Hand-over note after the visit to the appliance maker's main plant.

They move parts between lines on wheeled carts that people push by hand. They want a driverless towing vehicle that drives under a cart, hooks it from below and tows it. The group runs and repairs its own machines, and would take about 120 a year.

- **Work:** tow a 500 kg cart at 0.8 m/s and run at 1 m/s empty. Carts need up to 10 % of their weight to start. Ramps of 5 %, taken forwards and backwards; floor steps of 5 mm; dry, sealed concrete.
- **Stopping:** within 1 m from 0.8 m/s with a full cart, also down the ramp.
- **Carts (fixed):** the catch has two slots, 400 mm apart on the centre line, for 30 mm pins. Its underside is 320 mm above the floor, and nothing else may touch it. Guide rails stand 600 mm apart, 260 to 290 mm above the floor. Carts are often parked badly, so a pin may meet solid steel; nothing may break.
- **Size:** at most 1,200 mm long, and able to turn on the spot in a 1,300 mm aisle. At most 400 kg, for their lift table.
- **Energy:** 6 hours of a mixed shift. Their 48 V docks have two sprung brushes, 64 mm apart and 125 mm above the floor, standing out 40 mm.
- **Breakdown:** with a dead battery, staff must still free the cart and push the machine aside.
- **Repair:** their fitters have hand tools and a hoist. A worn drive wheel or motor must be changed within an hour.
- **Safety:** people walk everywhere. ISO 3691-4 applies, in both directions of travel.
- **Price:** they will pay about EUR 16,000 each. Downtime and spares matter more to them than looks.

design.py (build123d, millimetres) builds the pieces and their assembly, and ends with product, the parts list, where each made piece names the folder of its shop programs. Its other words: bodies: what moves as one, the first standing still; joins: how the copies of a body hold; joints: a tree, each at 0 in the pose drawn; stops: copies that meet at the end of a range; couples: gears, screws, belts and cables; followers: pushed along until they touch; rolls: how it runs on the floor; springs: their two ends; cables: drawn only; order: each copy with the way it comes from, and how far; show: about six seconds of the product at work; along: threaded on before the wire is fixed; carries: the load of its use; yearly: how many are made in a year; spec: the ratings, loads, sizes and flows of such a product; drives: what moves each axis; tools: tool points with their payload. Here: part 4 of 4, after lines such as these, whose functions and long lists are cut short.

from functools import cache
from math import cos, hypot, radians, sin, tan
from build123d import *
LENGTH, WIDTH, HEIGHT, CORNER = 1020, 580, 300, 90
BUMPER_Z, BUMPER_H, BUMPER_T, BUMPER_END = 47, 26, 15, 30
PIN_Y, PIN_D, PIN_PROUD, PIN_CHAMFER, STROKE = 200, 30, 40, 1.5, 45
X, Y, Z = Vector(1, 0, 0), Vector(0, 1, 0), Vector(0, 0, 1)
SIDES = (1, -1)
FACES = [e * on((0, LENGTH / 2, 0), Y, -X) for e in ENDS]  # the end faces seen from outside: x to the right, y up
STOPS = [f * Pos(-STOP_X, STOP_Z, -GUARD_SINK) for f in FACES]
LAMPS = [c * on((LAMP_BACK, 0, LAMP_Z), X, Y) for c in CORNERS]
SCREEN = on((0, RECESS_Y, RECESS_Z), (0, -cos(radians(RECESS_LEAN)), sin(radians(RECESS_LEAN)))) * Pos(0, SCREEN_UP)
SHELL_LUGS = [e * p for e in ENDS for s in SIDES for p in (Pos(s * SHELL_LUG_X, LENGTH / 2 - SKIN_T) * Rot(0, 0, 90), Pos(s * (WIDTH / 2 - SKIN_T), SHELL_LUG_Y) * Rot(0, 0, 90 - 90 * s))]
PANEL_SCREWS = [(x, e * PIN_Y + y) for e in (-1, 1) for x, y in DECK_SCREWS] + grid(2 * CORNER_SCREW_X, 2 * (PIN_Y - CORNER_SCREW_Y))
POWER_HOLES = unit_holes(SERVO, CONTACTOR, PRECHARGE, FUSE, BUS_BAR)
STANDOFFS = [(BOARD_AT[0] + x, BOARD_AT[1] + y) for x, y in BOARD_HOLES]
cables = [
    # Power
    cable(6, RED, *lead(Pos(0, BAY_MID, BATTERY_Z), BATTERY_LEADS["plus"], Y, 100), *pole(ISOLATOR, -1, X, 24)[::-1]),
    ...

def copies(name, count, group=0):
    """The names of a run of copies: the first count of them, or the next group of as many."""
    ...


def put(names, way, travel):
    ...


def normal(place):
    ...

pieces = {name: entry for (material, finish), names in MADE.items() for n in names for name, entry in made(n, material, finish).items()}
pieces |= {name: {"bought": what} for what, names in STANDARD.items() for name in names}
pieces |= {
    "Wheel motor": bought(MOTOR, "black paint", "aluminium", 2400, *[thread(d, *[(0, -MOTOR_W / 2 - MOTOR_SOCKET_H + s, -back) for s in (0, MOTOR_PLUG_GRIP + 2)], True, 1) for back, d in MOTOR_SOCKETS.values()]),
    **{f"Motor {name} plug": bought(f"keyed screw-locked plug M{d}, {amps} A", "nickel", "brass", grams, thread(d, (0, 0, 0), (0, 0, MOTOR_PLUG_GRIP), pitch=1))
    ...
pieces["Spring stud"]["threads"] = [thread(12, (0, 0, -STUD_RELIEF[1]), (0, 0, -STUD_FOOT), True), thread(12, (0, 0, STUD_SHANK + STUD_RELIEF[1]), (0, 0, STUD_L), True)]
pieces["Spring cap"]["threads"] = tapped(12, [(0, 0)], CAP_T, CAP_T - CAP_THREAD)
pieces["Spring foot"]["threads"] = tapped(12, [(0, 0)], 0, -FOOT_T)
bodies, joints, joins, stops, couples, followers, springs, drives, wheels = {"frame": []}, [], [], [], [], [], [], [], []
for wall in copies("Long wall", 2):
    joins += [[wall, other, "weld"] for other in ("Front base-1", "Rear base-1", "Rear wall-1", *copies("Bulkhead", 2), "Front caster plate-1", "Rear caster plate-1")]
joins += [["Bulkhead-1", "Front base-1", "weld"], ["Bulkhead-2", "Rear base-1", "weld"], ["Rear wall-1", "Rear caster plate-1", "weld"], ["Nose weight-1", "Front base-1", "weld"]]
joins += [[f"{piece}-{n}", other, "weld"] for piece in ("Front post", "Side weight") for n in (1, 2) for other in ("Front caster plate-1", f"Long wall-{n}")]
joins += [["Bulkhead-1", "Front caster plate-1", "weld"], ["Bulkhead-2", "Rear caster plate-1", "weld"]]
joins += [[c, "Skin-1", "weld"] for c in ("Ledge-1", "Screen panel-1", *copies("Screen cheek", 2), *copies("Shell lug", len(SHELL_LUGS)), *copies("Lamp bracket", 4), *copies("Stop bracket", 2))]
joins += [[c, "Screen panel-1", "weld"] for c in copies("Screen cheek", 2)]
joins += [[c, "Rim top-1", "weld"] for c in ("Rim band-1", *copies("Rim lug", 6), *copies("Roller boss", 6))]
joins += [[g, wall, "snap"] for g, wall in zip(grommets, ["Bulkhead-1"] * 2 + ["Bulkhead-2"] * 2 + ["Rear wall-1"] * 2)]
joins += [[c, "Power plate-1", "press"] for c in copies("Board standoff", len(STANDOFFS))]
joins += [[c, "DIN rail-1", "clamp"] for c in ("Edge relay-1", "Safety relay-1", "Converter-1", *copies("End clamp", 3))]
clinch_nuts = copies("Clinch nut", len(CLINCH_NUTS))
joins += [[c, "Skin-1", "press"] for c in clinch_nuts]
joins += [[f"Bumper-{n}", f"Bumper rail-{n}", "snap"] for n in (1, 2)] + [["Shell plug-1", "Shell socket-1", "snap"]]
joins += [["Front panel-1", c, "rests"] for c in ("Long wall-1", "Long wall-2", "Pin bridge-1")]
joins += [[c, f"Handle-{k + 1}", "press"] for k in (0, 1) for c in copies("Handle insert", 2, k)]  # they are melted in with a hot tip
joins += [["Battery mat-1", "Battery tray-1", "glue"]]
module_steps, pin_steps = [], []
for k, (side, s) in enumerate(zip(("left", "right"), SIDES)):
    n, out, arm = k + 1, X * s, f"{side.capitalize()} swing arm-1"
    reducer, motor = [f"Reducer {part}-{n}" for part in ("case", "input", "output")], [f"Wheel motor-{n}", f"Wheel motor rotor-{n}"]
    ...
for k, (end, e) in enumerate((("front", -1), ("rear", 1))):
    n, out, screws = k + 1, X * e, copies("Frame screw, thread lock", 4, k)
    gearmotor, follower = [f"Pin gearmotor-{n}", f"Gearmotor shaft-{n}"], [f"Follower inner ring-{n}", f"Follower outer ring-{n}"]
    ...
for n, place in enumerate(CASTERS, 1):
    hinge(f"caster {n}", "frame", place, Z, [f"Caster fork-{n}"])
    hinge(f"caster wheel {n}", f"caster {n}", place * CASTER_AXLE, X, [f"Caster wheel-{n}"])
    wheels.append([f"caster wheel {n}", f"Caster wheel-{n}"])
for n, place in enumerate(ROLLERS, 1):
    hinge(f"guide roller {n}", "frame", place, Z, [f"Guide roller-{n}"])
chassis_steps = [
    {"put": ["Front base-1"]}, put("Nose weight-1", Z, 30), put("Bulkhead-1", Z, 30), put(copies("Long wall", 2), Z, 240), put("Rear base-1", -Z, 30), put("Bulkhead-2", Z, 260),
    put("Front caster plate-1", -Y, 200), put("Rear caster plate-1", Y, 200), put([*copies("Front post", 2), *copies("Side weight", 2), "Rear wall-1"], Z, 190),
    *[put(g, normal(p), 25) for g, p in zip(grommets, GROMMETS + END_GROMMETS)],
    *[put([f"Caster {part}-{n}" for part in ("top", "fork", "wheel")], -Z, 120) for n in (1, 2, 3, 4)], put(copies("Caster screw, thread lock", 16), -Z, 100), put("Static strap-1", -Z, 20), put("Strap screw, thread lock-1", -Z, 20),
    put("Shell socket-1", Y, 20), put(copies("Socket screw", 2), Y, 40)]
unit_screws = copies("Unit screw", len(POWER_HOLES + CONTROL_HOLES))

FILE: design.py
electric_steps = [
    put(copies("Long standoff", 4), Z, 30), put(copies("Short standoff", 4), Y, 30),
    {"group": "power plate", "steps": [
        {"put": ["Power plate-1"]}, put(copies("Board standoff", len(STANDOFFS)), -Z, 20), put([*copies("Servo drive", 2), *copies("Contactor", 2), "Precharge unit-1", "Main fuse-1", "Bus bar-1"], Z, 30), put(unit_screws[:len(POWER_HOLES)], Z, 60),
        put("IO board-1", Z, 20), put(copies("Board screw", len(STANDOFFS)), Z, 20), put(copies("Wheel guard", 2), Z, 20), put(copies("Guard screw", 4), Z, 20)]},
    {"group": "control plate", "steps": [
        {"put": ["Control plate-1"]}, put(["Controller-1", "Sounder-1", "DIN rail-1"], Z, 30), put(unit_screws[len(POWER_HOLES):] + copies("Rail screw", 2), Z, 70),
        *[put(c, Y, 135) for c in ("End clamp-1", "Edge relay-1", "Safety relay-1", "End clamp-2", "Converter-1", "End clamp-3")]]},  # these hook onto the rail from above and click shut
    {"group": "service panel", "steps": [
        {"put": ["Service panel-1"]}, put(["Isolator-1", "Charging socket-1", "Brake release switch-1", "Rescue socket-1", "Charging block-1"], Y, 50), put(copies("Flange screw", 4), Y, 20), put(copies("Ring nut", 2, 3), -Y, 45),
        put(copies("Charging contact", 2), Y, 30), put(copies("Block screw", 8), Y, 30), put(copies("Block nut", 8), -Y, 20),
        put(copies("Cable lug", 2), -Y, 20), put(copies("Lug washer", 2), -Y, 20), put(copies("Lug screw", 2), -Y, 20)]},
    put("@power plate", Z, 170), put(copies("Plate screw, thread lock", 4), Z, 30), put("@control plate", Z, 180), put(copies("Control plate screw, thread lock", 4), Z, 30),
    put("@service panel", Y, 60), put(copies("Plate screw, thread lock", 4, 1), Y, 30),
    put("Battery tray-1", Z, 190), put("Battery mat-1", Z, 190), put("Battery-1", Z, 190), put(copies("Battery strap", 2), Z, 190), put(copies("Battery screw, thread lock", 4), Z, 30)]
shell_steps = [
    {"group": "shell", "steps": [
        {"put": ["Skin-1"]}, put("Screen panel-1", Y, 40), put("Screen cheek-1", X, 20), put("Screen cheek-2", -X, 20), *[put(f"Shell lug-{n}", -Plane(p).x_dir, 40) for n, p in enumerate(SHELL_LUGS, 1)],
        *[put(f"Lamp bracket-{n}", -normal(p), 30) for n, p in enumerate(LAMPS, 1)], *[put(f"Stop bracket-{n}", -normal(p), 30) for n, p in enumerate(STOPS, 1)], put("Ledge-1", Z, 80),
        put(clinch_nuts[:4], Y, 10), put(clinch_nuts[4:], -Y, 10),
        *[step for k, p in enumerate(LAMPS) for step in (put(f"Corner lamp-{k + 1}", normal(p), 30), put(copies("Lamp screw", 2, k), -normal(p), 20))],
        put("Touch screen-1", normal(SCREEN), 70), put("Screen clamp-1", -normal(SCREEN), 40), put(copies("Screen screw", 2), -normal(SCREEN), 20),
        *[step for k, p in enumerate(FACES) for step in (put(f"Stop guard-{k + 1}", normal(p), 30), put(f"Emergency stop button-{k + 1}", normal(p), 70), put(f"Ring nut-{k + 1}", -normal(p), 45),
                                                         put(f"Bumper rail-{k + 1}", normal(p), 70), put(copies("Bumper screw", 4, k), normal(p), 20), put(f"Bumper-{k + 1}", normal(p), 70))],
        put(["Power button-1", *copies("Push button", 3)], -Y, 45), put(copies("Ring nut", 6)[2:], Y, 45)]},
    put("@shell", Z, 320), put(copies("Shell screw", len(SHELL_LUGS)), -Z, 40), put("Shell plug-1", Y, 70),
    put("Rear hatch-1", Y, 20), put(copies("Hatch screw", 4), Y, 20),
    *[step for k, s in enumerate(SIDES) for step in (put(f"Antenna-{k + 1}", X * s, 70), put(copies("Antenna screw", 2, k), X * s, 70))]]
deck_steps = [
    {"group": "rim", "steps": [
        {"put": ["Rim top-1"]}, put(copies("Rim lug", 6) + copies("Roller boss", 6), -Z, 30), put("Rim band-1", -Z, 40),
        *[put([f"Roller stud-{n}", f"Guide roller-{n}"], -Z, 40) for n in range(1, 7)], *[put([f"Lidar-{n}", f"Lidar window-{n}"], -Z, 50) for n in (1, 2)], put(copies("Lidar screw", 8), Z, 20)]},
    put("@rim", Z, 130), put(copies("Rim screw", 6), Z, 30), put("Middle panel-1", Z, 50),
    *[step for k, end in enumerate(("Front", "Rear")) for step in (
        {"group": f"{end} hatch", "steps": [{"put": [f"Handle-{k + 1}"]}, put(copies("Handle insert", 2, k), -Z, 10), put(f"{end} panel-1", -Z, 20), put(copies("Handle screw", 2, k), -Z, 20)]}, put(f"@{end} hatch", Z, 50))],
    put(copies("Panel screw", len(PANEL_SCREWS)), Z, 20)]

product = {
    "name": "Lidar SLAM towing AGV",
    "yearly": 120,
    "pieces": pieces, "bodies": bodies, "joins": joins, "joints": joints, "stops": stops, "couples": couples, "followers": followers, "springs": springs, "drives": drives, "cables": cables,
    "rolls": {"along": [0, -1, 0], "wheels": wheels},
    "tools": [{"on": "Middle panel-1", "at": [0, 0, HEIGHT], "payload_kg": 500}],  # the 500 kg roll on the cart's own wheels and are towed by the pins; the deck carries nothing
    "carries": [{"on": ["Towing pin-1", "Towing pin-2"], "newtons": 740, "way": [0, 1, 0]}],  # 500 kg that start against 10 % of their weight on a slope of 5 %
    # Chassis, shell and rim are each welded, tapped and coated before anything is screwed to them, and the looms are laid as the units go in
    "order": chassis_steps + module_steps + electric_steps + pin_steps + shell_steps + deck_steps,
    "show": [{"move": {"front crank": 180, "rear crank": 180}, "seconds": 1.5}, {"move": {"roll": 500}, "seconds": 1.5},
             {"move": {"front crank": 360, "rear crank": 360}, "seconds": 1.5}, {"move": {"roll": 1200}, "seconds": 2}],
    # The size is over bumpers and skin; rollers, handles and pins stand beyond it.
    # Watts and hours are the mean of a shift with empty runs and waits; towing without a stop, the battery lasts about 4 hours
    "spec": {"size": [LENGTH + 2 * BUMPER_T, WIDTH, None], "grams": 350000, "volts": 48, "watts": 240, "run_hours": 6, "ip": 20,
             "loads": [{"on": "Towing pin-2", "newtons": 2280, "way": [0, 1, 0], "at": [0, PIN_Y, HEIGHT + PIN_PROUD - 10]}]},  # both drives' peak pull on one pin
}
